Subject: 100 W servo motor for small robot axes

We make drive components for builders of small robots and handling machines. They want an AC servo motor with a 24 V holding brake and an absolute encoder, to drive an axis directly. We will build 20,000 a year on our own lines.

It must run from our 200 V three-phase amplifier, which gives 0.86 A continuously and 3.5 A at peak (rms). We need 100 W: 0.318 N m at 3,000 rpm, 1.13 N m at peak, and 6,000 rpm at most. The brake must hold 0.35 N m without power and release on 24 V, plus or minus 10 %. The encoder gives 17 bits in a turn and 16 bits of turns over RS-485 from 5 V. It must keep count with the power off, and batteries aren't allowed.

The mounting face is fixed: 60 mm square, four holes for M5 cap screws on a 70 mm circle, a pilot 50 h7 and 3 mm high, and a shaft that stands out 25 mm, 8 h6 over its outer 20 mm, with a 3 x 3 key. The shaft carries 98 N across its tip and 29 N along it.

Behind the mounting face there is 105 mm. All leads leave on one side, where the motor may reach 50 mm from the shaft's axis; on the other three it stays inside the flange's square. The leads end in our size 17 square-flange receptacles, and no plug may enter the wrong one. Mass stays under 1.1 kg with receptacles, without cable.

It works in air of 0 to 40 °C on a 250 x 250 x 6 mm aluminium plate, and gets washed down: IP67, except at the shaft and the receptacles.

We machine, press, mould, wind, cast, coat and assemble electronics in-house, and have regular suppliers for forgings, extrusions, sintered parts, springs, rubber, magnets, bearings and cable.

# The design

**What the space and the loads ask**

The mounting face is given, so my freedom lies in the 105 mm behind it. Three things share that length: a motor, a brake and an encoder. I take the 98 N at the very tip of the shaft, since a pinion or pulley may sit there. The brake must release at 21.6 V with its coil hot. The encoder must survive the motor's own heat in 40 °C air.

The first choice is the order along the shaft. I could put the rear bearing straight behind the rotor and hang the brake behind it. The bearings would then stand about 33 mm apart, the tip load would put 195 N on the front one, and the code disc would run some 35 mm out beyond the rear bearing. With the brake between rotor and rear bearing, the span is 60 mm. The front bearing takes 98 x (32.6 + 59.9) / 59.9 = 151 N, and the code disc sits 8 mm behind the rear bearing. The sealed bearing also stands between the friction dust and the glass. I choose this.

The front bearing is a 6000. With a rating of about 4.6 kN it has a calculated life beyond 100,000 hours at 3,000 rpm. The rear one is a 608. Its outer ring is clamped by a spring-steel retainer and takes thrust both ways. The front one floats against a wave washer that presses with 33 N. A 29 N push therefore puts 62 N on the retainer and its three M2 screws. With the 53 N that it carries across, the 608 is loaded with about 150 N, and a rating of about 3.3 kN gives it more than 50,000 hours at 3,000 rpm. The bearing's boss ends 0.2 mm short of the outer ring, so that the retainer always clamps the ring and not the casting.

The shaft is C45, turned and ground. Its worst bending is at the step from 8 to 10 mm: 98 N x 20.5 mm / 50.3 mm³ = 40 MPa. Tripled by the sharp corner it is 120, and C45 endures about 250 in rotating bending.

**Torque from 0.86 A**

I use twelve teeth with one coil each, and ten surface magnets. A distributed winding would cross its own coils at both ends, and that takes length which the brake and the encoder need. The rotor is 31.8 mm across its glass binding, in a bore of 32.6 mm, so the running gap is 0.4 mm. Rated torque needs 0.318 / (2π x 0.016² x 0.014) = 14 kPa of shear in the gap, and peak torque 50 kPa.

The amplifier's current sets the turns. With 110 turns on a tooth and four coils in series, a phase has 440. A gap field with a fundamental of 1.1 T gives 1.5 x √2 x 2 x 440 x 0.93 x 1.1 x 0.014 x 0.016 = 0.43 N m/A before leakage. I count on 0.39 with the magnets at 90 °C, so 0.34 N m at 0.86 A. More turns would raise the voltage at speed. Cold, at 0.42 N m/A, the motor makes 0.14 x 628 x √3 = 152 V at 6,000 rpm, which leaves room under 200 V. Copper loss is 3 x 0.86² x 5.6 = 12 W cold.

Both cores are stamped from 0.5 mm electrical steel in progressive dies and leave them as interlocked packs. Every 28th sheet has its interlocks pierced, which parts one pack from the next. Film lines the slots and moulded PPS formers cover the core's ends. A four-layer ring board joins the coils in star, which saves crossing wires by hand. Epoxy then fills the stator: it carries heat to the frame and keeps brake dust off the wire.

**A brake that doesn't mind its voltage**

A permanent-magnet brake would have no play, but its coil must cancel the magnet within a band. Between a cold coil at 26.4 V and a hot one at 21.6 V the current changes by about 1.6 to 1, and too much current pulls the armature in again. A spring-applied brake only needs enough current, so I take that.

Three springs press with 65 N on a friction disc that grips on two faces at a mean radius of about 14.4 mm. At a friction of only 0.2 that holds 65 x 2 x 0.0144 x 0.2 = 0.37 N m. The lining is specified at 0.35 or more, and I rate the brake at 0.45 N m.

The magnet has to close its gap against those springs, so the gap decides everything. Spacers of 6.45 mm less a 3.5 mm disc and a 2.8 mm armature leave 0.15 mm. Spacers and armature are ground and the disc is faced, which holds the gap at 0.10 to 0.19 mm. I estimate 100 N of pull there, hot and at 21.6 V.

The disc floats on a square hub with 0.1 mm of play, so a held shaft can still rock about half a degree each way.

**Position without a battery**

Seventeen bits are steps of 10 seconds of arc, beside a brake coil and a rotor full of magnets. A magnetic sensor would read those stray fields too, so I read a glass code disc with light. For the turns, a gear train would add wheels and bearings. Instead a small magnet on the encoder's hub passes a pulse coil on the board, and each pulse powers the counter by itself. That magnet needs a quiet surrounding, so a drawn steel cap covers the encoder.

**Four castings and their seals**

An extruded body would carry the lead side's raised pads along its whole length, to be milled off again. At 20,000 a year I die-cast the bracket, frame, housing and encoder cover in A380, with the pads where they are needed. The castings have 0.6 mm of stock on turned faces, and 0.6° of draft on their long outer walls. Four M3 x 60 screws tie the first three together. They run in the horns between the flutes, outside the seals, and the flutes leave the customer's M5 screws free from behind. The frame and the encoder cover are painted black.

Each joint has a spigot with a 1 mm O-ring in a gap of 0.8 mm, squeezed by a fifth. The outlets stand on flat gaskets with the same squeeze. A lip seal on the 10 mm shaft faces outward.

**Leads**

Each lead leaves through a moulded block that turns its wires toward the shaft, with an M8 cable gland. The power gland ends 7 mm from the customer's plate, so its 5 mm lead must bend at a radius of 4.5 mm, where about 20 is usual; that block must be turned or moved before release. Power has three phases and an earth wire, which ends on a screw in the frame. The brake has two wires and the encoder five. The three receptacles have different inserts and keyways, so no plug enters another's. Inside the cover the encoder's wires make a loop long enough to lift the cover 50 mm and reach the plug.

**Putting it together**

The stator is wound, soldered, bonded in its frame and potted. The brake is screwed shut on a square mandrel, which centres the disc, and goes into the housing with the rear bearing. With 24 V on the brake, the rotor is pressed into that bearing, and the hub enters the disc in plain view. This end then goes into the stator on the front bracket, and the tie screws close it. Seal, encoder, cover and outlets follow. For service, four M2.5 screws free the encoder cover; the brake needs the motor opened.

**Check against the brief**

- Mounting face and shaft: met; 60 mm square, four 5.5 mm holes on 70 mm, pilot 50 h7 x 3; the shaft stands out 25 mm and is 8 h6 over its outer 20.5 mm.
- Length: met, 94 of 105 mm. Lead side: met, 44.7 of 50 mm at the power gland, apart from the loose leads. Other sides: met, 29.9 mm from the axis, inside the 60 mm square.
- Mass: estimated at 0.98 kg, to be weighed.
- 0.318 N m at 0.86 A: to be tested. The estimate is 0.34 N m before seal and bearing drag, so the margin is thin: about 0.02 N m, and iron loss draws on it too. These losses must be worked out first, and the core lengthened if they exceed it.
- 1.13 N m at 3.5 A: to be tested; I estimate 1.27.
- 6,000 rpm: the voltage allows it; to be tested.
- Holding 0.35 N m: met, 0.65 at the lining's specified friction of 0.35. At 0.2 it would still be 0.37, but weak springs could use up that margin. Release at 21.6 V: to be tested.
- Shaft loads: met, with 120 of about 250 MPa at the shaft's step and 62 N on the retainer, whose screws bear some 600 N each.
- 17 and 16 bits over RS-485 from 5 V, without a battery: to be tested. The program draws the board without its chips and pulse coil, so that circuit comes first.
- 40 °C on the plate: to be tested. I estimate 85 to 93 °C at the encoder board, whose parts bear 105 °C.
- IP67: to be tested.
- Receptacles: met, with 4, 2 and 5 pins and narrow keyways that differ by at least 35°.
- 20,000 a year: the processes suit it; not costed.

The brake only holds. It isn't meant for stopping a turning load, and it has no hand release. Yet a power cut or the amplifier's safe torque off drops it on a moving axis, so the heat and wear of such stops have still to be worked out.

design.py (build123d, millimetres) builds the pieces and their assembly, and ends with product, the parts list, where each made piece names the folder of its shop programs. Its other words: bodies: what moves as one, the first standing still; joins: how the copies of a body hold; joints: a tree, each at 0 in the pose drawn; after: joints that move first; flexible: thin and springy; stops: copies that meet at the end of a range; springs: their two ends; cables: drawn only; order: each copy with the way it comes from, and how far; show: about six seconds of the product at work; stands: false if it is held, hung or bolted down; mounted: what a wall, door or bench holds; in_place: wound, tied or threaded where it sits; carries: the load of its use; yearly: how many are made in a year; spec: the ratings, loads, sizes and flows of such a product; drives: what moves each axis; tolerances: datums, sizes and fits that matter, by piece. Part 1 of 2:

FILE: design.py
"""AC servo motor, 60 mm flange, 100 W, 200 V, with a 24 V holding brake and a battery-less optical absolute encoder.

The motor's own frame: Z runs along the shaft from the flange face to the rear, +Y is the side of the leads, +X is up.
Names that end in _AT are stations along that Z. Every piece is built round its own origin.
"""
from functools import cache
from math import cos, radians, sin, sqrt, tan

from build123d import *


# ---- Mounting face: 60 mm servo flange, PCD 70 for M5, pilot 50 h7, shaft 8 h6, key DIN 6885 A
FLANGE, FLANGE_T, FLANGE_R = 60, 6, 3.5
BOLT_CIRCLE, BOLT_HOLE, BOLT_CHAMFER, SPOT_FACE_D = 70, 5.5, 0.3, 8.8
PILOT_D, PILOT_H = 50, 3
OUTPUT_D, OUTPUT_L, OUTPUT_STEP = 8, 25, 4.5
KEY_W, KEY_L, KEY_FROM_TIP, KEYWAY_DEPTH, KEY_TURN = 3, 12, 2.5, 1.8, -35
KEYWAY_W = KEY_W - 0.02  # P9

# ---- Outside
BRACKET_L, FRAME_L, HOUSING_L, PLATE_T, CUP_L = 9, 28, 29, 7.5, 19.5
FRAME_AT = BRACKET_L
HOUSING_AT = FRAME_AT + FRAME_L
COVER_AT = HOUSING_AT + HOUSING_L
BODY_HALF, FLAT_HALF, FLUTE_R, HORN_R = 29.9, 20.3, 5, 1.2
HORN_OUT, HORN_SIDE = 26.3, 16.5
TIE_HOLE, TIE_L, COVER_HOLE, COVER_SCREW_L = 3.6, 60, 2.9, 12
POCKET_OUT, POCKET_SIDE, POCKET_R, POCKET_DEPTH, RELIEF_DEPTH = 22.8, 12.4, 3.5, 2.3, 1.5
TIE_HEAD_AT = COVER_AT - POCKET_DEPTH
CUP_R, CUP_CORNER, CUP_WALL = 22.8, 5, 1.9
SHIELD_D, SHIELD_T, SHIELD_L = 48, 1, 17
SHIELD_AT = COVER_AT + PLATE_T + CUP_L + SHIELD_T - SHIELD_L
WINDOW_L, WINDOW_RIM, WINDOW_END = 7, 16, 14.5
SHIELD_HOLE = 8
LABEL, LABEL_AT = (18, 20, 0.1), 23

# ---- Casting and fitting allowances
STOCK, DRAFT, PAD_DRAFT, PAD_BLEND, LEAD_IN = 0.6, 0.6, 3, 0.8, 0.4
SLIP, BEARING_GRIP, CORE_GRIP, HUB_GRIP, BOND = 0.03, 0.005, 0.03, 0.02, 0.04
PLATE_STOCK, TAIL_SLIP = 0.1, 0.008
SWING = 45

# ---- Spigots, each with a 1 mm O-ring
FRONT_SPIGOT_D, REAR_SPIGOT_D, COVER_SPIGOT_D, SPIGOT_L = 56, 55, 52, 3
GROOVE_LAND, GROOVE_W, GROOVE_DEPTH, CORD = 0.7, 1.3, 0.8, 1

# ---- Bearings and seal: bore, outside, width
FRONT_BEARING, REAR_BEARING, SEAL = (10, 26, 8), (8, 22, 7), (10, 18, 4)
SEAL_AT, WASHER_AT, FRONT_BEARING_AT, REAR_BEARING_AT = -3, 2, 3.6, 64
WASHER, WASHER_FREE = (21, 25.5, 0.3), 2.4
THROAT_D, LIP_D = 14, 19
BRACKET_FLOOR, BRACKET_BOSS_R, BRACKET_RIBS, RIB_T, RIB_TOP = 2.5, 15.5, 8, 1.8, 5.5
BOSS_D, BOSS_REGISTER, CLAMP_GAP = 32, 1.6, 0.2
BEARING_END_AT = REAR_BEARING_AT + REAR_BEARING[2]
BOSS_END_AT = BEARING_END_AT - CLAMP_GAP  # a 608 of 6.88 to 7 stands 0.05 to 0.23 proud, so that the retainer always clamps its outer ring
RETAINER_D, RETAINER_T, BOSS_CIRCLE, M2_HOLE = 31.6, 1, 27.2, 2.3
RETAINER_TURN, POST_TURN, RETAINER_NOTCH = 90, 30, 4.8

# ---- Stator: 12 teeth, 110 turns of 0.3 mm wire on each, 1.1 mm between coils for the winding needle
# 0.42 N m/A cold and 0.39 with the magnets at 90 C: 0.34 N m at 0.86 A before drag, and 1.27 at 3.5 A
TEETH, LAYER, LAYERS, CORE_AT, STATOR_TURN = 12, 0.5, 28, 12.5, 6
CORE_L = LAYER * LAYERS
CORE_END_AT = CORE_AT + CORE_L
CORE_D, CORE_BORE = FRONT_SPIGOT_D - BOND, 32.6
TOOTH_W, SLOT_IN, SLOT_OUT, SLOT_MOUTH = 4.6, 17.2, 24.7, 1.6
LOCK_D, LOCK_H, LOCK_GRIP, STATOR_LOCKS, ROTOR_LOCKS, CORE_NOTCH = 1.2, 0.25, 0.01, (6, 26), (5, 9.8), (2, 0.7)  # interlocks: count, radius; notch: width, depth
LINER_T, LINER_OVER, LINER_BORE, LINER_PLAY = 0.25, 1.3, 32.9, 0.05
SADDLE_R, CHEEK_T, CHEEK_IN_H, CHEEK_H, CHEEK_W, CHEEK_CUT, LEG_W, LEG_L = 0.5, 0.95, 3.8, 4.8, 12.2, 2.4, 2.8, 1.5
SADDLE_H = LINER_OVER + SADDLE_R
COIL_IN, COIL_OUT, COIL_BUILD, COIL_GAP, WINDING_WIRE = 17.5, 23.5, 2.8, 0.55, 0.3
TERMINAL, PIN_D, PIN_L, PIN_PITCH, PIN_DEPTH, PIN_GRIP = (1.7, 4.8, 3.6), 0.6, 5, 3, 2.2, 0.04
RING_D, RING_BORE, RING_T, RING_HOLE, RING_NOTCH, PHASE_R, PHASE_STEP, PHASE_HOLE = 51.4, 34, 1, 0.85, (6, 22.6), 18.6, 13, 1
RING_AT, LEAD_TURN = CORE_END_AT + CHEEK_H, STATOR_TURN + 105
POTTING_AT, POTTING_END_AT, POTTING_NOSE_R = 6.8, 33.7, 25.4

# ---- Rotor: 10 surface magnets, north and south in turn, under glass tape, 0.4 mm air gap
POLES, YOKE_D, MAGNET_D, MAGNET_ARC, TAPE_T, RIDGE_W, RIDGE_H = 10, 26.8, 31.4, 30, 0.2, 1.2, 0.7
COLLAR_D, CORE_SEAT_D, WAIST_D, HUB_SEAT_D, NECK_D = 13.5, 12, 11.8, 10.5, 10
SHAFT_END_AT, TAIL_THREAD = 74.3, 7.5

# ---- Brake: spring-applied, 3 x 21.6 N on two faces, 0.45 N m, and 0.37 at a friction of only 0.2
# Its gap holds 0.10 to 0.19; across that the poles pull with 100 N or more, hot and at 21.6 V
BRAKE_D, BRAKE_BORE, BRAKE_L, BRAKE_AT, BRAKE_TURN, BRAKE_REGISTER = 49, 12, 15, 46, 76, 1.5
WALL_AT = BRAKE_AT + BRAKE_L
COIL_ROOM_IN, COIL_ROOM_OUT, COIL_ROOM_DEPTH, WIRE_SLOT, WIRE_GROOVE = 10.4, 18, 11, 4, 3
BRAKE_CIRCLE, SPACER_TURN, SPRING_TURN, MOUNT_TURN = 42.5, 20, 60, 100
BRAKE_GAP, ARMATURE_T, ARMATURE_BORE, DISC_T, DISC_D, BRAKE_PLATE_T, PLATE_BORE = 0.15, 2.8, 13, 3.5, 36, 1.8, 22
ARMATURE_AT = BRAKE_AT - BRAKE_GAP - ARMATURE_T
DISC_AT = ARMATURE_AT - DISC_T
SPACER_D, SPACER_BORE, SPACER_L = 5, 2.7, BRAKE_AT - DISC_AT
GUIDE_SLOT, GUIDE_RUN_OUT, HEAD_SLOT, MOUNT_HOLE, MOUNT_L = 5.1, 0.3, 6.4, 3.4, 20
SPRING_D, SPRING_WIRE, SPRING_COILS, SPRING_FREE, SPRING_POCKET, SPRING_DEPTH = 4, 0.7, 9, 13, 4.2, 10
HUB_AF, HUB_R, HUB_L, HUB_END_GAP, HUB_PLAY = 15, 2, 6, 0.55, 0.1
HUB_LEAD, HUB_LAND, DISC_LEAD = 0.75, 0.15, 0.7  # together the 1.6 that the disc can stray between the spacers
HUB_AT = ARMATURE_AT - HUB_END_GAP - HUB_L
BOBBIN_IN, BOBBIN_OUT, BOBBIN_L, BOBBIN_WALL, BRAKE_COIL_R, BOBBIN_LUG = 10.5, 17.8, 10.5, 0.9, 17.3, (21.2, 3.6)

# ---- Encoder: 35 mm
ENCODER_D, BASE_FLOOR, BASE_WALL, BASE_H, BASE_SKIRT, BASE_BORE, BASE_POST_D = 35, 1.2, 1.4, 9.4, 2.75, 13, 4.4
BASE_LIFT, SKIRT_PLAY, CRUSH_RIB, CRUSH, ENCODER_TURN = 0.2, 0.3, 0.8, 0.06, 120
BASE_AT = BEARING_END_AT + RETAINER_T + BASE_LIFT
BASE_FOOT = BASE_AT - BOSS_END_AT
PEG_R, PEG_HOLE, PEG_PLAY, PEG_H, PEG_FLATS, PEG_SEAT = 15.8, 1.5, 0.05, 1.1, 1.1, 2.2
BOARD_AT, BOARD_T, ENCODER_SCREW_L = BASE_AT + BASE_H, 1.2, 16
TRACK_R, LED_TURN, LED_D, LED_H, LED_CUP_H = 9.4, 240, 3, 5, 2.5
CODE_D, CODE_BORE, CODE_T, CODE_AT = 22, 10, 1, 79.1
CODE_HUB_D, CODE_FLANGE_D, CODE_HUB_L, CODE_HUB_WEB, CODE_HEAD_ROOM = 11, 14, 9.5, (3.6, 4.9), 6
COUNT_MAGNET, COUNT_MAGNET_BORE = (8, 1.5), 3

# ---- Outlets: place of the pad (X, Y, Z), flange length, screw pitch along the motor, height of the gland's axis, where the body begins,
# and the wires' hole with the depth of its sleeve
OUTLET_W, OUTLET_PITCH, OUTLET_FLANGE, OUTLET_BAR, OUTLET_WALL, OUTLET_NOSE, HEAD_ROOM = 20, 15.2, 1.6, 10.8, 1.25, 4, 2.4
GASKET_T, GASKET_GAP, OUTLET_SCREW_L, OUTLET_THREAD, WIRE_HOLE, GLAND_THREAD = 1, 0.8, 5, 3.4, 4.5, 8
POWER = dict(pad=(-9.7, 32.7, 25.3), length=18, pitch=14, axis=5.3, back=-9, hole=-5.2, sleeve=7.4)
BRAKE = dict(pad=(5, 31.7, 53.2), length=13.6, pitch=9.2, axis=5.3, back=-6.8, hole=-2, sleeve=7)
SIGNAL = dict(pad=(0, 25.4, 83.4), length=13.6, pitch=9.2, axis=10.4, back=-3.6, hole=0, sleeve=5.2)
BOSS_WELL, EARTH_SIDE, EARTH_L, EARTH_THREAD, LUG_T, LOCK_WASHER = 0.6, 2.4, 5, 4.8, 0.6, (3.2, 6, 0.4)
LUG_SEAT = LOCK_WASHER[2] - BOSS_WELL
SLEEVE = (3.9, WIRE_HOLE - BOND, 7)
LEAD_D, LEAD_SLEEVE_D, WIRE_D, SIGNAL_WIRE_D = 5, 6, 1.2, 0.7
CABLE_TIE = (20, 42, 4.5, 0.9)

# ---- Receptacles: circular plastic connector, shell size 17, square flange
PLUG_FLANGE, PLUG_FLANGE_T, PLUG_PITCH, PLUG_REAR, PLUG_FRONT = 36.5, 2.6, 28.6, (23.8, 18), (26.6, 10)
PLUG_RECESS, CONTACT_DEPTH = 3, 8
COUPLING_STARTS, COUPLING_LEAD, COUPLING_GROOVE, CLAMP_THREAD = 3, 9, (1, 0.8), (9, 0.8)  # groove: width, depth; thread for a cable clamp: turns, pitch
# Each lead has an insert and keyways of its own, so that no plug enters another's receptacle
POWER_INSERT = dict(pins=4, radius=4, turn=45, keyways=(0, 110, 250), position="N")
BRAKE_INSERT = dict(pins=2, radius=6, turn=90, keyways=(0, 75, 205), position="W")
SIGNAL_INSERT = dict(pins=5, radius=7.5, turn=0, keyways=(0, 150, 295), position="X")

QUARTERS = (0, 90, 180, 270)
UPRIGHT = (Align.CENTER, Align.CENTER, Align.MIN)


def polar(radius, angle):
    return radius * cos(radians(angle)), radius * sin(radians(angle))


def quartered(x, y):
    """A place, and the same at each quarter turn."""
    return [(x, y), (-y, x), (-x, -y), (y, -x)]


def thirds(circle, turn):
    return [polar(circle / 2, turn + 120 * k) for k in range(3)]


def slope(angle, length):
    return tan(radians(angle)) * length


TIE_SPOTS, COVER_SPOTS = quartered(HORN_OUT, -HORN_SIDE), quartered(HORN_OUT, HORN_SIDE)
BOLT_SPOTS = quartered(*polar(BOLT_CIRCLE / 2, 45))
MOUNT_SPOTS = thirds(BRAKE_CIRCLE, BRAKE_TURN + MOUNT_TURN)
RETAINER_SPOTS, POST_SPOTS = thirds(BOSS_CIRCLE, RETAINER_TURN), thirds(BOSS_CIRCLE, POST_TURN)
TOOTH_TURNS = [STATOR_TURN + k * 360 / TEETH for k in range(TEETH)]


# ================================================================ Sketches and profiles that several pieces share

def shape(corners, plane=Plane.XY):
    """A polygon; a third number rounds that corner."""
    with BuildSketch(plane) as sketch:
        Polygon(*[corner[:2] for corner in corners], align=None)
        for radius in {corner[2] for corner in corners if len(corner) == 3}:
            places = [Vector(*corner[:2]) for corner in corners if corner[2:] == (radius,)]
            fillet([vertex for vertex in sketch.vertices() if any((Vector(vertex) - place).length < 1e-4 for place in places)], radius)
    return sketch.sketch


def inset(corners, by):
    """The corners of an anticlockwise polygon whose sides have moved inward."""
    points, moved = [Vector(*corner[:2]) for corner in corners], []
    for before, here, after, corner in zip(points[-1:] + points, points, points[1:] + points[:1], corners):
        a, b = (Vector(0, 0, 1).cross(way).normalized() for way in (here - before, after - here))
        spot = here + (a + b) * (by / (1 + a.dot(b)))
        moved.append((spot.X, spot.Y, *(radius - by if a.cross(b).Z > 0 else radius + by for radius in corner[2:])))
    return moved


def drafted(corners, plane, height, angle=DRAFT):
    """Foot and top of a prism that narrows with the draft angle, to be lofted."""
    return [shape(corners, plane), shape(inset(corners, slope(angle, abs(height))), plane.offset(height))]


def box_corners(length, width, radius=0, x=0, y=0):
    return [(x + a * length / 2, y + b * width / 2, *[radius] * bool(radius)) for a, b in ((-1, -1), (1, -1), (1, 1), (-1, 1))]


def turned(corners, angle):
    return [(*tuple(Vector(x, y).rotate(Axis.Z, angle))[:2], *radius) for x, y, *radius in corners]


def level(z):
    return Plane.XY.offset(z)


def section(corners):
    """A half section through (radius, z) corners, to be revolved about Z."""
    return shape(corners, Plane.XZ)


def band(r0, r1, z0, z1):
    return section([(r0, z0), (r1, z0), (r1, z1), (r0, z1)])


def beyond(profile, z):
    """All that lies between a turned profile and the level z."""
    return section([*profile, (profile[-1][0], z), (profile[0][0], z)])


def within(profile):
    """All that lies between a bored profile and the axis."""
    return section([*profile, (0, profile[-1][1]), (0, profile[0][1])])


def spigot(diameter, seat, way, inner, length=SPIGOT_L):
    """Profile of a spigot that stands on the face at seat and points along way: end, lead-in, skin, face."""
    r, end = diameter / 2, seat + way * length
    return [(inner, end), (r - LEAD_IN, end), (r, end - way * LEAD_IN), (r, seat), (SWING, seat)]


def groove(diameter, seat, way):
    """The O-ring groove of a spigot: root radius, outer radius and both flanks."""
    return diameter / 2 - GROOVE_DEPTH, diameter / 2 + 0.5, seat + way * GROOVE_LAND, seat + way * (GROOVE_LAND + GROOVE_W)


def mouth(diameter, face, way):
    """Lead-in of a bore that opens in a face and runs along way."""
    return [(diameter / 2 + LEAD_IN, face - way * 0.1), (diameter / 2, face + way * (2 * LEAD_IN - 0.3))]


FLUTED = [corner for quarter in QUARTERS for corner in turned([(BODY_HALF, FLAT_HALF, HORN_R), (FLAT_HALF, FLAT_HALF, FLUTE_R), (FLAT_HALF, BODY_HALF, HORN_R)], quarter)]
TIE_POCKETS = [turned(box_corners(12, 12, POCKET_R, POCKET_OUT + 6, -POCKET_SIDE - 6), quarter) for quarter in QUARTERS]


def pad_plane(outlet, origin_at=0, lift=0):
    """The face that an outlet stands on: x toward the shaft's tip, z outward."""
    x, y, z = outlet["pad"]
    return Plane((x, y + lift, z - origin_at), x_dir=(0, 0, -1), z_dir=(0, 1, 0))


def outlet_spots(outlet):
    return [(a * outlet["pitch"] / 2, b * OUTLET_PITCH / 2) for a, b in ((1, 1), (-1, 1), (-1, -1), (1, -1))]


def footprint(outlet):
    return box_corners(outlet["length"], OUTLET_W, 1.5)


def circles(plane, spots, diameter):
    with BuildSketch(plane) as sketch:
        with Locations(*spots):
            Circle(diameter / 2)
    return sketch.sketch


def rim_slots(turn, width, run_out=0):
    """Three slots that open in the rim of a brake plate, and run out that far inside the screws' circle."""
    with BuildSketch() as sketch:
        with PolarLocations(BRAKE_CIRCLE / 2 + 3 - run_out, 3, turn):
            SlotCenterToCenter(6, width)
    return sketch.sketch


def lock_spots(locks):
    count, radius = locks
    return [polar(radius, k * 360 / count) for k in range(count)]


def make_lamination(outline, locks, end):
    """One sheet of a core. Its half-sheared pegs lock into the pits of the next; the sheet that ends the pack is pierced there."""
    with BuildPart() as lamination:
        extrude(outline, LAYER)
        if not end:
            extrude(circles(level(LAYER), lock_spots(locks), LOCK_D + LOCK_GRIP), LOCK_H)
        extrude(circles(Plane.XY, lock_spots(locks), LOCK_D), LAYER if end else LOCK_H, mode=Mode.SUBTRACT)
    return lamination.part


# ================================================================ Castings

BRACKET_BOSS_END = FRONT_BEARING_AT + FRONT_BEARING[2]
BRACKET_FRONT = spigot(PILOT_D, 0, -1, 0, PILOT_H)
BRACKET_REAR = spigot(FRONT_SPIGOT_D - SLIP, BRACKET_L, 1, 25)
BRACKET_GROOVE = groove(FRONT_SPIGOT_D, BRACKET_L, 1)
BRACKET_BORE = [*mouth(FRONT_BEARING[1], BRACKET_BOSS_END, -1), (FRONT_BEARING[1] / 2, WASHER_AT), (THROAT_D / 2, WASHER_AT), (THROAT_D / 2, 0.5)]
SEAL_BORE = [*mouth(SEAL[1], -PILOT_H, 1), (SEAL[1] / 2, SEAL_AT + SEAL[2]), (THROAT_D / 2 - 1, SEAL_AT + SEAL[2])]
TIE_THREAD = BRACKET_L - (TIE_HEAD_AT - TIE_L) + 0.8


@cache
def cast_front_bracket():
    """The bracket as it leaves the die, with stock on its faces and bores."""
    rear, end, nose = BRACKET_L + STOCK, BRACKET_L + SPIGOT_L + STOCK, -PILOT_H - STOCK
    with BuildPart() as flute:
        loft(drafted(box_corners(20, 20, FLUTE_R, FLAT_HALF + 9.8, FLAT_HALF + 9.8), level(FLANGE_T), 5, -2), ruled=True)
        fillet(flute.edges().group_by(Axis.Z)[0], 0.8)
    with BuildPart() as room:  # round the bearing boss, for the end turns
        revolve(section([(BRACKET_BOSS_R, BRACKET_BOSS_END + 0.1), (BRACKET_BOSS_R + 0.5, BRACKET_FLOOR, 1), (25.5, BRACKET_FLOOR, 1), (26, end), (BRACKET_BOSS_R, end)]), Axis.Z)
        for k in range(BRACKET_RIBS):
            rib = turned(box_corners(13, RIB_T + 0.4, x=21), k * 360 / BRACKET_RIBS)
            loft(drafted(rib, level(BRACKET_FLOOR - 0.5), RIB_TOP - BRACKET_FLOOR + 0.5, 4), ruled=True, mode=Mode.SUBTRACT)
    with BuildPart() as casting:
        loft(drafted(box_corners(FLANGE, FLANGE, FLANGE_R), level(-STOCK), rear + STOCK, 1), ruled=True)
        with PolarLocations(0, 4):
            add(flute.part, mode=Mode.SUBTRACT)
        revolve(section([(0, nose), (PILOT_D / 2 + 0.4, nose), (PILOT_D / 2 + STOCK, -STOCK), (0, -STOCK)]), Axis.Z)
        revolve(section([(0, rear), (FRONT_SPIGOT_D / 2 + STOCK, rear), (FRONT_SPIGOT_D / 2 + 0.4, end), (0, end)]), Axis.Z)
        add(room.part, mode=Mode.SUBTRACT)
        revolve(within([(SEAL[1] / 2 - 0.4, nose), (SEAL[1] / 2 - 0.7, SEAL_AT + SEAL[2] - STOCK), (THROAT_D / 2 - 0.6, SEAL_AT + SEAL[2] - STOCK), (THROAT_D / 2 - 0.4, WASHER_AT + STOCK),
                        (FRONT_BEARING[1] / 2 - 0.8, WASHER_AT + STOCK), (FRONT_BEARING[1] / 2 - 0.3, BRACKET_BOSS_END), (BRACKET_BOSS_R + 0.3, BRACKET_BOSS_END), (BRACKET_BOSS_R + 0.4, end)]), Axis.Z, mode=Mode.SUBTRACT)
        revolve(section([(11.5, nose), (12, -0.7, 0.8), (22, -0.7, 0.8), (22.5, nose)]), Axis.Z, mode=Mode.SUBTRACT)  # coring of the pilot
    return casting.part


def make_front_bracket():
    with BuildPart() as bracket:
        add(cast_front_bracket())
        revolve(beyond(BRACKET_FRONT, -10), Axis.Z, mode=Mode.SUBTRACT)
        revolve(beyond(BRACKET_REAR, 20), Axis.Z, mode=Mode.SUBTRACT)
        revolve(band(*BRACKET_GROOVE), Axis.Z, mode=Mode.SUBTRACT)
        revolve(within(BRACKET_BORE), Axis.Z, mode=Mode.SUBTRACT)
        revolve(within(SEAL_BORE), Axis.Z, mode=Mode.SUBTRACT)
        extrude(circles(Plane.XY, BOLT_SPOTS, BOLT_HOLE), BRACKET_L, mode=Mode.SUBTRACT)
        extrude(circles(level(FLANGE_T), BOLT_SPOTS, SPOT_FACE_D), BRACKET_L, mode=Mode.SUBTRACT)  # clears the flute's fillet from under ISO 4762 M5 heads
        with Locations(*[(x, y, FLANGE_T - BOLT_CHAMFER) for x, y in BOLT_SPOTS]):
            Cone(BOLT_HOLE / 2, BOLT_HOLE / 2 + BOLT_CHAMFER, BOLT_CHAMFER, align=UPRIGHT, mode=Mode.SUBTRACT)
        extrude(circles(level(BRACKET_L), TIE_SPOTS, 3), -TIE_THREAD, mode=Mode.SUBTRACT)
    return bracket.part


CORE_STOP = CORE_END_AT + 0.1 - FRAME_AT
FRAME_BORE = [*mouth(FRONT_SPIGOT_D, 0, 1), (FRONT_SPIGOT_D / 2, CORE_STOP), (REAR_SPIGOT_D / 2, CORE_STOP), (REAR_SPIGOT_D / 2, FRAME_L + 0.3)]
FRAME_MOUTH = mouth(REAR_SPIGOT_D, FRAME_L, -1)


def horn_core():
    with BuildPart() as core:
        revolve(within([(1.85, -STOCK), (1.4, FRAME_L / 2), (1.85, FRAME_L + STOCK)]), Axis.Z)
    return core.part


@cache
def cast_stator_frame():
    """The frame as it leaves the die, with the power outlet's boss."""
    with BuildPart() as casting:
        loft(drafted(FLUTED, level(FRAME_L + STOCK), -FRAME_L - 2 * STOCK), ruled=True)
        loft(drafted(footprint(POWER), pad_plane(POWER, FRAME_AT, STOCK), -5, -PAD_DRAFT), ruled=True)
        fillet(casting.edges(Select.NEW), PAD_BLEND)
        revolve(within([(FRONT_SPIGOT_D / 2 - 0.3, -STOCK), (FRONT_SPIGOT_D / 2 - 0.8, CORE_STOP - STOCK), (REAR_SPIGOT_D / 2 - 0.8, CORE_STOP - STOCK),
                        (REAR_SPIGOT_D / 2 - 0.3, FRAME_L + STOCK)]), Axis.Z, mode=Mode.SUBTRACT)
        loft(drafted(outlet_room(POWER), pad_plane(POWER, FRAME_AT, STOCK), -STOCK - BOSS_WELL, 7), ruled=True, mode=Mode.SUBTRACT)
        with Locations((-HORN_SIDE, HORN_OUT)):  # cores the horn under the boss
            add(horn_core(), mode=Mode.SUBTRACT)
    return casting.part


def make_stator_frame():
    pad = pad_plane(POWER, FRAME_AT)
    with BuildPart() as frame:
        add(cast_stator_frame())
        split(bisect_by=Plane.XY, keep=Keep.TOP)
        split(bisect_by=level(FRAME_L), keep=Keep.BOTTOM)
        split(bisect_by=pad, keep=Keep.BOTTOM)
        revolve(within(FRAME_BORE), Axis.Z, mode=Mode.SUBTRACT)
        revolve(within(FRAME_MOUTH), Axis.Z, mode=Mode.SUBTRACT)
        extrude(circles(Plane.XY, TIE_SPOTS, TIE_HOLE), FRAME_L, mode=Mode.SUBTRACT)
        extrude(circles(pad, outlet_spots(POWER), 2), -OUTLET_THREAD, mode=Mode.SUBTRACT)
        extrude(circles(pad, [(POWER["hole"], 0)], WIRE_HOLE), -10, mode=Mode.SUBTRACT)
        extrude(circles(pad, [(0, EARTH_SIDE)], 3), -BOSS_WELL - EARTH_THREAD, mode=Mode.SUBTRACT)
    return frame.part


WALL, BOSS_END, BEARING_SEAT = WALL_AT - HOUSING_AT, BOSS_END_AT - HOUSING_AT, REAR_BEARING_AT - HOUSING_AT
HOUSING_FRONT = spigot(REAR_SPIGOT_D - SLIP, 0, -1, 25)
HOUSING_REAR = [*spigot(BOSS_D, BOSS_END - BOSS_REGISTER, 1, 0, BOSS_REGISTER)[:-1], (23, BOSS_END - BOSS_REGISTER), *spigot(COVER_SPIGOT_D - SLIP, HOUSING_L, 1, 23)]
HOUSING_GROOVES = groove(REAR_SPIGOT_D, 0, -1), groove(COVER_SPIGOT_D, HOUSING_L, 1)
BRAKE_SEAT = [(BRAKE_D / 2 + 0.5, WALL - BRAKE_REGISTER - 0.9), (BRAKE_D / 2 + 0.05, WALL - BRAKE_REGISTER), (BRAKE_D / 2 + 0.05, WALL), (LIP_D / 2 - 1, WALL)]
REAR_BORE = [*mouth(REAR_BEARING[1], BOSS_END, -1), (REAR_BEARING[1] / 2, BEARING_SEAT), (LIP_D / 2, BEARING_SEAT), (LIP_D / 2, WALL - 1)]
COVER_THREAD, BOSS_THREAD, HORN_CORE = COVER_SCREW_L - PLATE_T + 0.7, 5.1, 21.6


@cache
def cast_brake_housing():
    """The housing as it leaves the die: a cup for the brake, with the rear bearing's boss and the brake outlet's pad."""
    rear, nose, end = HOUSING_L + STOCK, -SPIGOT_L - STOCK, HOUSING_L + SPIGOT_L + STOCK
    with BuildPart() as casting:
        loft(drafted(FLUTED, level(-STOCK), HOUSING_L + 2 * STOCK), ruled=True)
        for pocket in TIE_POCKETS:
            loft(drafted(pocket, level(HOUSING_L - POCKET_DEPTH), 4, -2), ruled=True, mode=Mode.SUBTRACT)
        loft(drafted(footprint(BRAKE), pad_plane(BRAKE, HOUSING_AT, STOCK), -4.5, -PAD_DRAFT), ruled=True)
        fillet(casting.edges(Select.NEW), PAD_BLEND)
        revolve(section([(0, nose), (REAR_SPIGOT_D / 2 + 0.4, nose), (REAR_SPIGOT_D / 2 + STOCK, -STOCK), (0, -STOCK)]), Axis.Z)
        revolve(section([(0, rear), (COVER_SPIGOT_D / 2 + STOCK, rear), (COVER_SPIGOT_D / 2 + 0.4, end), (0, end)]), Axis.Z)
        revolve(section([(0, end), (BOSS_D / 2 + 0.5, end), (BOSS_D / 2 + 0.4, BOSS_END + STOCK), (0, BOSS_END + STOCK)]), Axis.Z)
        revolve(section([(BOSS_D / 2 + 0.5, end), (BOSS_D / 2 + 0.8, HOUSING_L, 0.8), (23.8, HOUSING_L, 0.8), (24.1, end)]), Axis.Z, mode=Mode.SUBTRACT)
        revolve(within([(25.7, nose), (24.95, WALL - BRAKE_REGISTER - 0.9), (24.1, WALL - BRAKE_REGISTER - 0.4), (24, WALL - STOCK), (LIP_D / 2 - 0.6, WALL - STOCK), (LIP_D / 2 - 0.3, BEARING_SEAT + STOCK),
                        (REAR_BEARING[1] / 2 - 0.8, BEARING_SEAT + STOCK), (REAR_BEARING[1] / 2 - 0.3, BOSS_END + STOCK)]), Axis.Z, mode=Mode.SUBTRACT)
        with Locations(*[(x, y, -STOCK) for x, y in COVER_SPOTS]):  # cores the horns up to the cover screws' threads
            Cone(2.2, 1.45, HORN_CORE + STOCK, align=UPRIGHT, mode=Mode.SUBTRACT)
    return casting.part


def make_brake_housing():
    pad = pad_plane(BRAKE, HOUSING_AT)
    with BuildPart() as housing:
        add(cast_brake_housing())
        split(bisect_by=pad, keep=Keep.BOTTOM)
        revolve(beyond(HOUSING_FRONT, -10), Axis.Z, mode=Mode.SUBTRACT)
        revolve(beyond(HOUSING_REAR, 40), Axis.Z, mode=Mode.SUBTRACT)
        for ring in HOUSING_GROOVES:
            revolve(band(*ring), Axis.Z, mode=Mode.SUBTRACT)
        revolve(within(BRAKE_SEAT), Axis.Z, mode=Mode.SUBTRACT)
        revolve(within(REAR_BORE), Axis.Z, mode=Mode.SUBTRACT)
        extrude(circles(Plane.XY, TIE_SPOTS, TIE_HOLE), HOUSING_L, mode=Mode.SUBTRACT)
        extrude(circles(level(HOUSING_L), COVER_SPOTS, 2.5), -COVER_THREAD, mode=Mode.SUBTRACT)
        extrude(circles(level(WALL), MOUNT_SPOTS, 3), HOUSING_L - WALL, mode=Mode.SUBTRACT)
        extrude(circles(level(BOSS_END), RETAINER_SPOTS + POST_SPOTS, 2), -BOSS_THREAD, mode=Mode.SUBTRACT)
        extrude(circles(pad, outlet_spots(BRAKE), 2), -OUTLET_THREAD, mode=Mode.SUBTRACT)
        extrude(circles(pad, [(BRAKE["hole"], 0)], WIRE_HOLE), -9, mode=Mode.SUBTRACT)
    return housing.part


COVER_BORE = [*mouth(COVER_SPIGOT_D, 0, 1), (COVER_SPIGOT_D / 2, SPIGOT_L + 0.6), (20, SPIGOT_L + 0.6)]
PAD_START = SIGNAL["pad"][2] - SIGNAL["length"] / 2 - 0.5 - COVER_AT
PAD_END = SIGNAL["pad"][2] + SIGNAL["length"] / 2 - COVER_AT


@cache
def cast_encoder_cover():
    """The cover as it leaves the die: a fluted plate, a cup, and the signal outlet's boss."""
    end, inner = PLATE_T + CUP_L, CUP_R - CUP_WALL
    with BuildPart() as casting:
        loft(drafted(inset(FLUTED, 0.15), level(-STOCK), PLATE_T + STOCK, 1), ruled=True)
        fillet(casting.edges().group_by(Axis.Z)[-1], 0.4)
        for pocket in TIE_POCKETS:
            loft(drafted(pocket, level(RELIEF_DEPTH), -3, -2), ruled=True, mode=Mode.SUBTRACT)
        revolve(section([(0, PLATE_T - 1), (CUP_R + 2, PLATE_T - 1), (CUP_R + 2, PLATE_T), (CUP_R, PLATE_T, 0.8), (CUP_R - slope(DRAFT, CUP_L), end, CUP_CORNER), (0, end)]), Axis.Z)
        loft(drafted(box_corners(OUTLET_W + 1.3, 12, 1.4, y=SIGNAL["pad"][1] + 1 - 6), level(PLATE_T - 0.5), PAD_END - PLATE_T + 0.5, 2.3), ruled=True)
        revolve(within([(COVER_SPIGOT_D / 2 - 0.4, -STOCK), (COVER_SPIGOT_D / 2 - 0.7, SPIGOT_L), (inner, SPIGOT_L), (inner - 0.6, end - CUP_WALL, CUP_CORNER - CUP_WALL), (1, end - CUP_WALL)]), Axis.Z, mode=Mode.SUBTRACT)
    return casting.part


def make_encoder_cover():
    pad = pad_plane(SIGNAL, COVER_AT)
    with BuildPart() as cover:
        add(cast_encoder_cover())
        split(bisect_by=Plane.XY, keep=Keep.TOP)
        revolve(within(COVER_BORE), Axis.Z, mode=Mode.SUBTRACT)
        with Locations((0, SIGNAL["pad"][1], PAD_START)):
            Box(2 * OUTLET_W, 2, CUP_L, align=(Align.CENTER, Align.MIN, Align.MIN), mode=Mode.SUBTRACT)
        extrude(circles(Plane.XY, COVER_SPOTS, COVER_HOLE), PLATE_T, mode=Mode.SUBTRACT)
        extrude(circles(pad, outlet_spots(SIGNAL), 2), -OUTLET_THREAD, mode=Mode.SUBTRACT)
        extrude(circles(pad, [(SIGNAL["hole"], 0)], WIRE_HOLE), -6, mode=Mode.SUBTRACT)
    return cover.part


# ================================================================ Magnetic shield

SHIELD_WINDOW = [(-WINDOW_RIM, -1), (WINDOW_RIM, -1), (WINDOW_END, WINDOW_L, 1), (-WINDOW_END, WINDOW_L, 1)]
SLOT_HALF, SLOT_L = OUTLET_W / 2 + 0.9, COVER_AT + PAD_END + 0.5 - SHIELD_AT
SHIELD_SLOT = [(-1, -SLOT_HALF), (SLOT_L, -SLOT_HALF, 0.5), (SLOT_L, SLOT_HALF, 0.5), (-1, SLOT_HALF)]


def shield_skin(inset):
    """The drawn cup's outside, or with inset its inside."""
    r, top = SHIELD_D / 2 - inset, SHIELD_L - inset
    return section([(0, 0), (r, 0), (r, top, CUP_CORNER + SHIELD_T - inset), (0, top)])


def make_shield_cap():
    with BuildPart() as cap:
        revolve(shield_skin(0), Axis.Z)
        revolve(shield_skin(SHIELD_T), Axis.Z, mode=Mode.SUBTRACT)
        extrude(shape(SHIELD_WINDOW, Plane.YZ), SHIELD_D, both=True, mode=Mode.SUBTRACT)
        extrude(shape(SHIELD_SLOT, Plane.ZX), SHIELD_D, dir=(0, 1, 0), mode=Mode.SUBTRACT)
        Hole(SHIELD_HOLE / 2)
    return cap.part


# ================================================================ Shaft and rotor

COLLAR_AT = FRONT_BEARING_AT + FRONT_BEARING[2]
SHAFT_STEPS = [  # diameter and where it ends, from the tip to the tail
    (OUTPUT_D, -OUTPUT_STEP), (FRONT_BEARING[0] + BEARING_GRIP, COLLAR_AT), (COLLAR_D, CORE_AT), (CORE_SEAT_D + CORE_GRIP, CORE_END_AT + 0.5),
    (WAIST_D, HUB_AT), (HUB_SEAT_D + HUB_GRIP, HUB_AT + HUB_L + 0.5), (NECK_D, REAR_BEARING_AT), (REAR_BEARING[0] + BEARING_GRIP, BEARING_END_AT - 0.6), (REAR_BEARING[0] - TAIL_SLIP, SHAFT_END_AT)]
KEY_AT = -OUTPUT_L + KEY_FROM_TIP + KEY_L / 2


def shaft_profile():
    """The shaft's skin from tip to tail: shoulders and ends are chamfered, and small steps are cones that lead a part on."""
    corners = [(OUTPUT_D / 2 - LEAD_IN, -OUTPUT_L), (OUTPUT_D / 2, LEAD_IN - OUTPUT_L)]
    for (d, z), (after, _) in zip(SHAFT_STEPS, [*SHAFT_STEPS[1:], (0, 0)]):
        if after > d:
            corners += [(d / 2, z), (after / 2 - 0.3, z), (after / 2, z + 0.3)]
        elif d - after < 0.7:
            corners += [(d / 2, z), (after / 2, z + 0.6)]
        else:
            corners += [(d / 2, z - 0.15), (d / 2 - 0.15, z), *[(after / 2, z)] * bool(after)]
    return corners


def make_shaft():
    with BuildPart() as shaft:
        revolve(within(shaft_profile()), Axis.Z)
        with BuildSketch(Plane((OUTPUT_D / 2 - KEYWAY_DEPTH, 0, KEY_AT), x_dir=(0, 0, 1), z_dir=(1, 0, 0))):
            SlotCenterToCenter(KEY_L - KEY_W, KEYWAY_W)
        extrude(amount=KEY_W, mode=Mode.SUBTRACT)
        extrude(circles(level(SHAFT_END_AT), [(0, 0)], 3), -TAIL_THREAD, mode=Mode.SUBTRACT)
    return shaft.part


def rotor_outline():
    """The rotor's yoke, with a ridge between each two magnets."""
    with BuildSketch() as sketch:
        Circle(YOKE_D / 2)
        with PolarLocations(YOKE_D / 2, POLES, 180 / POLES):
            RectangleRounded(2 * RIDGE_H, RIDGE_W, 0.25)
        Circle(CORE_SEAT_D / 2, mode=Mode.SUBTRACT)
    return sketch.sketch


def make_rotor_lamination():
    return make_lamination(rotor_outline(), ROTOR_LOCKS, False)


def make_rotor_end_lamination():
    return make_lamination(rotor_outline(), ROTOR_LOCKS, True)


def make_rotor_magnet():
    with BuildPart() as magnet:
        revolve(Rot(0, 0, -MAGNET_ARC / 2) * band(YOKE_D / 2 + BOND, MAGNET_D / 2, 0, CORE_L), Axis.Z, MAGNET_ARC)
    return magnet.part


def make_ring(bore, outside, length, edge=0):
    """A plain ring on z = 0: tape, spacer, bush, magnet, glass disc or the race of a bearing."""
    with BuildPart() as ring:
        revolve(band(bore / 2, outside / 2, 0, length), Axis.Z)
        if edge:
            chamfer(ring.edges().filter_by(GeomType.CIRCLE), edge)
    return ring.part


# ================================================================ Stator

def slot_corners():
    """One slot, between the tooth on +X and the next one."""
    half = 180 / TEETH
    side = lambda u: slope(half, u) - SLOT_MOUTH / 2 / cos(radians(half))
    mirrored = lambda u, v, *r: (u * cos(radians(2 * half)) + v * sin(radians(2 * half)), u * sin(radians(2 * half)) - v * cos(radians(2 * half)), *r)
    flank = [(CORE_BORE / 2 - 1.5, side(CORE_BORE / 2 - 1.5)), (SLOT_IN, side(SLOT_IN)), (SLOT_IN, TOOTH_W / 2, 0.25), (SLOT_OUT, TOOTH_W / 2, 0.25)]
    return [*flank, (SLOT_OUT, slope(half, SLOT_OUT)), *(mirrored(*corner) for corner in reversed(flank))]


def stator_rim():
    """The core's outside, with a notch behind one tooth for the key of the winding and bonding fixtures."""
    width, depth = CORE_NOTCH
    with BuildSketch() as sketch:
        Circle(CORE_D / 2)
        with Locations(Location(polar(CORE_D / 2, 90), 90)):
            RectangleRounded(2 * depth, width, 0.3, mode=Mode.SUBTRACT)
    return sketch.sketch


def stator_outline():
    slot, rim = shape(slot_corners()), stator_rim()
    with BuildSketch() as sketch:
        add(rim)
        Circle(CORE_BORE / 2, mode=Mode.SUBTRACT)
        with PolarLocations(0, TEETH):
            add(slot, mode=Mode.SUBTRACT)
    return sketch.sketch


def make_stator_lamination():
    return make_lamination(stator_outline(), STATOR_LOCKS, False)


def make_stator_end_lamination():
    return make_lamination(stator_outline(), STATOR_LOCKS, True)


@cache
def make_slot_liner():
    """One folded film that lines a slot from mouth to mouth, and stands out at both ends of the core, whose front is z = 0."""
    slot, hollow = shape(slot_corners()), shape(inset([corner[:2] for corner in slot_corners()], LINER_T))
    with BuildPart() as liner:
        with BuildSketch(level(-LINER_OVER)):
            add(slot)
            add(hollow, mode=Mode.SUBTRACT)
            Circle(LINER_BORE / 2, mode=Mode.SUBTRACT)
        extrude(amount=CORE_L + 2 * LINER_OVER)
    return liner.part


TOOTH_MID = (COIL_IN + COIL_OUT) / 2
COIL_X, COIL_CORE = COIL_OUT - TOOTH_MID, TOOTH_W / 2 + LINER_T
PIN_SPOTS = [(COIL_X + TERMINAL[0] / 2, s * PIN_PITCH / 2) for s in (-1, 1)]
PIN_AT = CORE_END_AT + TERMINAL[2] - PIN_DEPTH


def coil_half(x):
    """How far to its side a tooth's coil may reach at x."""
    return slope(180 / TEETH, TOOTH_MID + x) - COIL_GAP


@cache
def make_tooth_insulator():
    """An end of a coil former: a foot on the tooth's end face at z = 0, between the liners; over their ends a saddle, two cheeks and a terminal block; two legs in the slots."""
    inner, outer, over = -COIL_X - CHEEK_T, COIL_X + TERMINAL[0], level(LINER_OVER)
    cheek_in = [(inner, -coil_half(inner)), (-COIL_X, -coil_half(-COIL_X)), (-COIL_X, coil_half(-COIL_X)), (inner, coil_half(inner))]
    wing_w = (CHEEK_W - TERMINAL[1]) / 2 + 0.1
    with BuildPart() as insulator:
        extrude(shape(box_corners(outer - inner, TOOTH_W - 2 * LINER_PLAY, x=(inner + outer) / 2)), LINER_OVER)
        extrude(shape([(-COIL_CORE, LINER_OVER), (COIL_CORE, LINER_OVER), (COIL_CORE, SADDLE_H, SADDLE_R - 0.01), (-COIL_CORE, SADDLE_H, SADDLE_R - 0.01)], Plane.YZ), COIL_X + CHEEK_T / 2, both=True)
        loft(drafted(cheek_in, over, CHEEK_IN_H - LINER_OVER), ruled=True)
        extrude(shape(box_corners(*TERMINAL[:2], x=PIN_SPOTS[0][0]), over), TERMINAL[2] - LINER_OVER)
        for s in (1, -1):
            loft(drafted(box_corners(CHEEK_T, wing_w, x=COIL_X + CHEEK_T / 2, y=s * (CHEEK_W - wing_w) / 2), over, CHEEK_H - LINER_OVER), ruled=True)
            extrude(shape([(s * (CHEEK_W / 2 - CHEEK_CUT), CHEEK_H), (s * CHEEK_W / 2, CHEEK_H), (s * CHEEK_W / 2, CHEEK_H - CHEEK_CUT)], Plane.YZ), outer, both=True, mode=Mode.SUBTRACT)
            loft(drafted(box_corners(CHEEK_T, LEG_W, x=COIL_X + CHEEK_T / 2, y=s * (CHEEK_W - LEG_W) / 2), over, -LINER_OVER - LEG_L), ruled=True)
        with Locations(*[(*spot, TERMINAL[2] - PIN_DEPTH) for spot in PIN_SPOTS]):  # square, so that a round pin crushes four lines and doesn't split the block
            Box(PIN_D - PIN_GRIP, PIN_D - PIN_GRIP, PIN_DEPTH, align=UPRIGHT, mode=Mode.SUBTRACT)
    return insulator.part


@cache
def make_terminal_pin():
    with BuildPart() as pin:
        Cylinder(PIN_D / 2, PIN_L, align=UPRIGHT)
        chamfer(pin.edges().filter_by(GeomType.CIRCLE), 0.2)
    return pin.part


@cache
def make_stator_coil():
    """The winding of one tooth, thicker toward the yoke, with each end wrapped three times round its terminal pin."""
    def turn(x, build):
        with BuildSketch(Plane.YZ.offset(x)) as sketch:
            RectangleRounded(2 * (COIL_CORE + build), CORE_L + 2 * (SADDLE_H + build), SADDLE_R - 0.01 + build)
        return sketch.sketch
    thin = coil_half(-COIL_X) - COIL_CORE
    knee, wrap = (COIL_BUILD - thin) / slope(180 / TEETH, 1) - COIL_X, level(CORE_L / 2 + TERMINAL[2] + 0.1)
    with BuildPart() as coil:
        loft([turn(-COIL_X, thin), turn(knee, COIL_BUILD), turn(COIL_X, COIL_BUILD)], ruled=True)
        extrude(turn(-COIL_X, 0), 2 * COIL_X, mode=Mode.SUBTRACT)
        extrude(circles(wrap, PIN_SPOTS, PIN_D + 2 * WINDING_WIRE), 3 * WINDING_WIRE)
        extrude(circles(Plane.YZ.offset(COIL_X - 0.2), [(y, wrap.origin.Z + 1.5 * WINDING_WIRE) for _, y in PIN_SPOTS], WINDING_WIRE), TERMINAL[0] / 2)
        extrude(circles(wrap, PIN_SPOTS, PIN_D), 3 * WINDING_WIRE, mode=Mode.SUBTRACT)
    return coil.part


PHASE_PADS = [polar(PHASE_R, LEAD_TURN + PHASE_STEP * s) for s in (-1, 0, 1)]


def terminal_spots():
    """Where the terminal pins pass through the connection ring, two for each tooth."""
    return [tuple(Vector(TOOTH_MID + x, y).rotate(Axis.Z, turn))[:2] for turn in TOOTH_TURNS for x, y in PIN_SPOTS]


def ring_rim():
    """The connection ring's outside, with a notch through which the phase wires leave."""
    width, floor = RING_NOTCH
    notch = shape(turned(box_corners(8, width, 1, floor + 4), LEAD_TURN))
    with BuildSketch() as sketch:
        Circle(RING_D / 2)
        add(notch, mode=Mode.SUBTRACT)
    return sketch.sketch


@cache
def make_connection_ring():
    with BuildPart() as ring:
        extrude(ring_rim(), RING_T)
        Hole(RING_BORE / 2)
        with Locations(*terminal_spots()):
            Hole(RING_HOLE / 2)
        with Locations(*PHASE_PADS):
            Hole(PHASE_HOLE / 2)
    return ring.part


def phase_way(k):
    """A phase wire in the motor's frame: from its pad over the ring, down through the notch and into the bush."""
    s, top, pitch = k - 1, RING_AT + RING_T + WIRE_D / 2 + 0.05, WIRE_D + 0.1
    over = [Vector(r, s * side, z).rotate(Axis.Z, LEAD_TURN) for r, side, z in ((20.2, 2.3, top), (RING_NOTCH[1], pitch, top - 0.05), (24.8, pitch, top - 1.2))]
    return [Vector(*PHASE_PADS[k], top), *over, *(pad_plane(POWER).from_local_coords((POWER["hole"], s * pitch, depth - POWER["sleeve"])) for depth in (0, 1.5))]


def make_stator_potting():
    """Resin that is cast round a mandrel under vacuum: it fills the slots, and covers both end turns, the pins and the connection ring. Its z is the motor's."""
    bore, nose, seat = CORE_BORE / 2, POTTING_NOSE_R + slope(1.5, CORE_AT - POTTING_AT), REAR_SPIGOT_D / 2
    liner, insulator, coil, pin, ring = make_slot_liner(), make_tooth_insulator(), make_stator_coil(), make_terminal_pin(), make_connection_ring()
    with BuildPart() as potting:
        revolve(section([(bore, POTTING_AT), (POTTING_NOSE_R, POTTING_AT, 0.5), (nose, CORE_AT), (nose, CORE_END_AT), (seat, CORE_END_AT), (seat, POTTING_END_AT), (bore, POTTING_END_AT)]), Axis.Z)
        extrude(Location((0, 0, CORE_AT), STATOR_TURN) * stator_outline(), CORE_L, mode=Mode.SUBTRACT)
        with Locations(*[Location((0, 0, CORE_AT), turn) for turn in TOOTH_TURNS]):
            add(liner, mode=Mode.SUBTRACT)
        with Locations(*[place for end in INSULATOR_PLACES for place in end]):
            add(insulator, mode=Mode.SUBTRACT)
        with Locations(*COIL_PLACES):
            add(coil, mode=Mode.SUBTRACT)
        with Locations(*[(*spot, PIN_AT) for spot in terminal_spots()]):
            add(pin, mode=Mode.SUBTRACT)
        extrude(circles(level(PIN_AT), terminal_spots(), 1.5 * PIN_D), PIN_DEPTH, mode=Mode.SUBTRACT)
        with Locations((0, 0, RING_AT)):
            add(ring, mode=Mode.SUBTRACT)
        extrude(circles(pad_plane(POWER), [(POWER["hole"], 0)], WIRE_HOLE), -POWER["sleeve"], mode=Mode.SUBTRACT)
        for k in range(3):
            way = Edge.make_spline(phase_way(k))
            sweep(circles(Plane(way @ 0, z_dir=way % 0), [(0, 0)], WIRE_D), way, mode=Mode.SUBTRACT)
    return max(potting.solids(), key=lambda solid: solid.volume)


INSULATOR_PLACES = [[Location((*polar(TOOTH_MID, turn), z), turn) * Location((0, 0, 0), (flip, 0, 0)) for turn in TOOTH_TURNS] for z, flip in ((CORE_AT, 180), (CORE_END_AT, 0))]
COIL_PLACES = [Location((*polar(TOOTH_MID, turn), CORE_AT + CORE_L / 2), turn) for turn in TOOTH_TURNS]


# ================================================================ Brake

PLATE_THREAD = COVER_SCREW_L - BRAKE_PLATE_T - SPACER_L + 0.7

def coil_room():
    """The ring-shaped room for the coil, and the slot for its two wires."""
    with BuildSketch() as sketch:
        Circle(COIL_ROOM_OUT)
        Rectangle(BRAKE_D, WIRE_SLOT, align=(Align.MIN, Align.CENTER))
        Circle(COIL_ROOM_IN, mode=Mode.SUBTRACT)
    return sketch.sketch


def wire_groove():
    """Runs the whole length of the rim: the wires lie in it while the brake slides into its housing."""
    return shape(box_corners(2 * WIRE_GROOVE, WIRE_SLOT, x=BRAKE_D / 2))


def brake_blank(stock=0):
    """The magnet body as it is pressed and sintered, pole faces on z = 0."""
    with BuildPart() as blank:
        r, edge = BRAKE_D / 2, BRAKE_L - LEAD_IN
        revolve(section([(BRAKE_BORE / 2, -stock), (r, -stock), (r, edge), (r - 0.2, edge), (r - 0.8, BRAKE_L), (BRAKE_BORE / 2, BRAKE_L)]), Axis.Z)
        extrude(coil_room(), COIL_ROOM_DEPTH, both=True, mode=Mode.SUBTRACT)
        extrude(wire_groove(), BRAKE_L, mode=Mode.SUBTRACT)
        with Locations(*thirds(BRAKE_CIRCLE, MOUNT_TURN)):
            Hole(MOUNT_HOLE / 2)
    return blank.part


def make_brake_body():
    with BuildPart() as body:
        add(brake_blank())
        extrude(circles(Plane.XY, thirds(BRAKE_CIRCLE, SPRING_TURN), SPRING_POCKET), SPRING_DEPTH, mode=Mode.SUBTRACT)
        extrude(circles(Plane.XY, thirds(BRAKE_CIRCLE, SPACER_TURN), 2.5), PLATE_THREAD, mode=Mode.SUBTRACT)
    return body.part


BOBBIN_TUBE = BOBBIN_IN + 0.15 + BOBBIN_WALL
BOBBIN_ROOM = [(BOBBIN_OUT, BOBBIN_WALL), (BOBBIN_TUBE, BOBBIN_WALL + 0.2), (BOBBIN_TUBE, BOBBIN_L - BOBBIN_WALL - 0.2), (BOBBIN_OUT, BOBBIN_L - BOBBIN_WALL)]


def make_brake_bobbin():
    with BuildPart() as bobbin:
        revolve(section([(BOBBIN_IN + 0.15, 0), (BOBBIN_OUT, 0), *BOBBIN_ROOM, (BOBBIN_OUT, BOBBIN_L), (BOBBIN_IN, BOBBIN_L)]), Axis.Z)
        reach, width = BOBBIN_LUG  # lies in the body's slot; both wires are bonded to it, so that no pull reaches the winding
        extrude(shape([(BOBBIN_OUT - 1, -width / 2), (reach, -width / 2, 0.5), (reach, width / 2, 0.5), (BOBBIN_OUT - 1, width / 2)], level(BOBBIN_L)), -BOBBIN_WALL)
    return bobbin.part


def make_brake_coil():
    with BuildPart() as coil:
        revolve(band(BOBBIN_TUBE, BRAKE_COIL_R, BOBBIN_ROOM[1][1], BOBBIN_ROOM[2][1]), Axis.Z)
    return coil.part


def make_brake_armature():
    with BuildPart() as armature:
        revolve(band(ARMATURE_BORE / 2, BRAKE_D / 2, 0, ARMATURE_T), Axis.Z)
        extrude(rim_slots(SPACER_TURN, GUIDE_SLOT, GUIDE_RUN_OUT), ARMATURE_T, mode=Mode.SUBTRACT)
        extrude(rim_slots(MOUNT_TURN, HEAD_SLOT), ARMATURE_T, mode=Mode.SUBTRACT)
    return armature.part


def make_brake_plate():
    with BuildPart() as plate:
        revolve(band(PLATE_BORE / 2, BRAKE_D / 2, 0, BRAKE_PLATE_T), Axis.Z)
        extrude(rim_slots(MOUNT_TURN, HEAD_SLOT), BRAKE_PLATE_T, mode=Mode.SUBTRACT)
        with Locations(*thirds(BRAKE_CIRCLE, SPACER_TURN)):
            Hole(COVER_HOLE / 2)
    return plate.part


def hub_square(play=0, z=0):
    with BuildSketch(level(z)) as sketch:
        RectangleRounded(HUB_AF + play, HUB_AF + play, HUB_R + play / 2)
    return sketch.sketch


def make_friction_disc(stock=0):
    """Its square has a lead-in on both faces, so that it goes in either way up."""
    wide = HUB_PLAY + 2 * (DISC_LEAD + stock)
    with BuildPart() as disc:
        extrude(circles(level(-stock), [(0, 0)], DISC_D), DISC_T + 2 * stock)
        loft([hub_square(wide, -stock), hub_square(HUB_PLAY, DISC_LEAD), hub_square(HUB_PLAY, DISC_T - DISC_LEAD), hub_square(wide, DISC_T + stock)], ruled=True, mode=Mode.SUBTRACT)
    return disc.part


def make_brake_hub():
    with BuildPart() as hub:
        extrude(hub_square(z=HUB_LEAD), HUB_L - 2 * HUB_LEAD)
        for foot, end in ((HUB_LEAD, 0), (HUB_L - HUB_LEAD, HUB_L)):
            loft([hub_square(-2 * HUB_LAND, foot), hub_square(-2 * (HUB_LAND + HUB_LEAD), end)], ruled=True)
        Hole(HUB_SEAT_D / 2)
        chamfer(hub.edges().filter_by(GeomType.CIRCLE).filter_by(lambda edge: edge.radius > HUB_R + 1), 0.3)
    return hub.part


# ================================================================ Encoder

def make_bearing_retainer():
    """Three lobes, each with a screw; the encoder's feet pass between them."""
    with BuildPart() as retainer:
        with BuildSketch():
            Circle(RETAINER_D / 2)
            with PolarLocations(BOSS_CIRCLE / 2 + 3, 3, POST_TURN):
                SlotCenterToCenter(6, RETAINER_NOTCH, mode=Mode.SUBTRACT)
        extrude(amount=RETAINER_T)
        Hole(LIP_D / 2)
        with Locations(*RETAINER_SPOTS):
            Hole(M2_HOLE / 2)
    return retainer.part


LED_SPOT, LED_AT = polar(TRACK_R, LED_TURN), BASE_AT + BASE_FLOOR
PEG_SPOTS = [(PEG_R, 0), (-PEG_R, 0)]


def make_encoder_base():
    """A cup on the bearing boss: a skirt whose three crush ribs centre it, three feet and posts, two pegs that place the board, and a socket for the light source."""
    r, skirt, peg = ENCODER_D / 2, (BOSS_D + SKIRT_PLAY) / 2, (PEG_HOLE - PEG_PLAY) / 2
    with BuildPart() as base:
        revolve(section([(BASE_BORE / 2, 0), (skirt, 0), (skirt, 0.4 - BASE_SKIRT), (skirt + 0.3, -BASE_SKIRT), (r, -BASE_SKIRT), (r, 0), (r - 0.15, BASE_H),
                         (r - BASE_WALL + 0.15, BASE_H), (r - BASE_WALL, BASE_FLOOR), (BASE_BORE / 2, BASE_FLOOR)]), Axis.Z)
        extrude(circles(Plane.XY, thirds(BOSS_D - CRUSH + CRUSH_RIB, RETAINER_TURN), CRUSH_RIB), 0.4 - BASE_SKIRT)
        for k in range(3):
            inner, half = (BOSS_CIRCLE - BASE_POST_D) / 2, BASE_POST_D / 2
            post = turned([(inner, -half, 2.1), (r - 0.7, -half), (r - 0.7, half), (inner, half, 2.1)], POST_TURN + 120 * k)
            loft(drafted(post, level(BASE_FLOOR), BASE_H - BASE_FLOOR), ruled=True)
            extrude(shape(post), -BASE_FOOT)
        for x, _ in PEG_SPOTS:
            loft(drafted(box_corners(PEG_SEAT, PEG_SEAT, 0.5, x), level(BASE_FLOOR), BASE_H - BASE_FLOOR), ruled=True)
            with Locations((x, 0, BASE_H)):
                Cylinder(peg, PEG_H - 0.3, align=UPRIGHT)
            with Locations((x, 0, BASE_H + PEG_H - 0.3)):
                Cone(peg, peg - 0.3, 0.3, align=UPRIGHT)
        with Locations(*[(-PEG_R + s * (PEG_FLATS + 1) / 2, 0, BASE_H) for s in (1, -1)]):  # the second peg has flats, and only clocks the board
            Box(1, PEG_HOLE, PEG_H, align=UPRIGHT, mode=Mode.SUBTRACT)
        extrude(circles(level(BASE_FLOOR), [LED_SPOT], LED_D + 2.2), LED_CUP_H)
        extrude(circles(level(BASE_FLOOR), [LED_SPOT], LED_D + 0.1), LED_CUP_H, mode=Mode.SUBTRACT)
        with Locations(Location((*polar(TRACK_R + LED_D / 2, LED_TURN), BASE_FLOOR), LED_TURN)):
            Box(LED_D, 2, LED_CUP_H, align=UPRIGHT, mode=Mode.SUBTRACT)
        extrude(circles(Plane.XY, RETAINER_SPOTS, 4.4), BASE_FLOOR, mode=Mode.SUBTRACT)
        extrude(circles(Plane.XY, POST_SPOTS, M2_HOLE), -BASE_FOOT, mode=Mode.SUBTRACT)
        with Locations(*POST_SPOTS):
            Cone(M2_HOLE / 2, M2_HOLE / 2 + slope(DRAFT, BASE_H), BASE_H, align=UPRIGHT, mode=Mode.SUBTRACT)
    return base.part


CODE_SEAT, CODE_SEAT_R = CODE_AT - BEARING_END_AT, (CODE_BORE - SLIP) / 2
CODE_HUB_SKIN = [(CODE_HUB_D / 2, 0), (CODE_HUB_D / 2, CODE_SEAT - 1), (CODE_FLANGE_D / 2, CODE_SEAT - 1), (CODE_FLANGE_D / 2, CODE_SEAT),
                 (CODE_SEAT_R, CODE_SEAT), (CODE_SEAT_R, CODE_HUB_L - 0.3), (CODE_SEAT_R - 0.3, CODE_HUB_L)]
CODE_HUB_CUP = [(COUNT_MAGNET[0] / 2 + 0.05, CODE_HUB_L), (COUNT_MAGNET[0] / 2 + 0.05, CODE_HUB_L - COUNT_MAGNET[1]), (CODE_HEAD_ROOM / 2, CODE_HUB_L - COUNT_MAGNET[1]),
                (CODE_HEAD_ROOM / 2, CODE_HUB_WEB[1]), (MOUNT_HOLE / 2, CODE_HUB_WEB[1])]
CODE_HUB_BORE = [(MOUNT_HOLE / 2, CODE_HUB_WEB[0]), (REAR_BEARING[0] / 2, CODE_HUB_WEB[0]), (REAR_BEARING[0] / 2, 0.3), (REAR_BEARING[0] / 2 + 0.3, 0)]


def make_encoder_hub():
    """Carries the code disc and the counting magnet, and clamps the rear bearing's inner ring."""
    with BuildPart() as hub:
        revolve(section(CODE_HUB_SKIN + CODE_HUB_CUP + CODE_HUB_BORE), Axis.Z)
    return hub.part
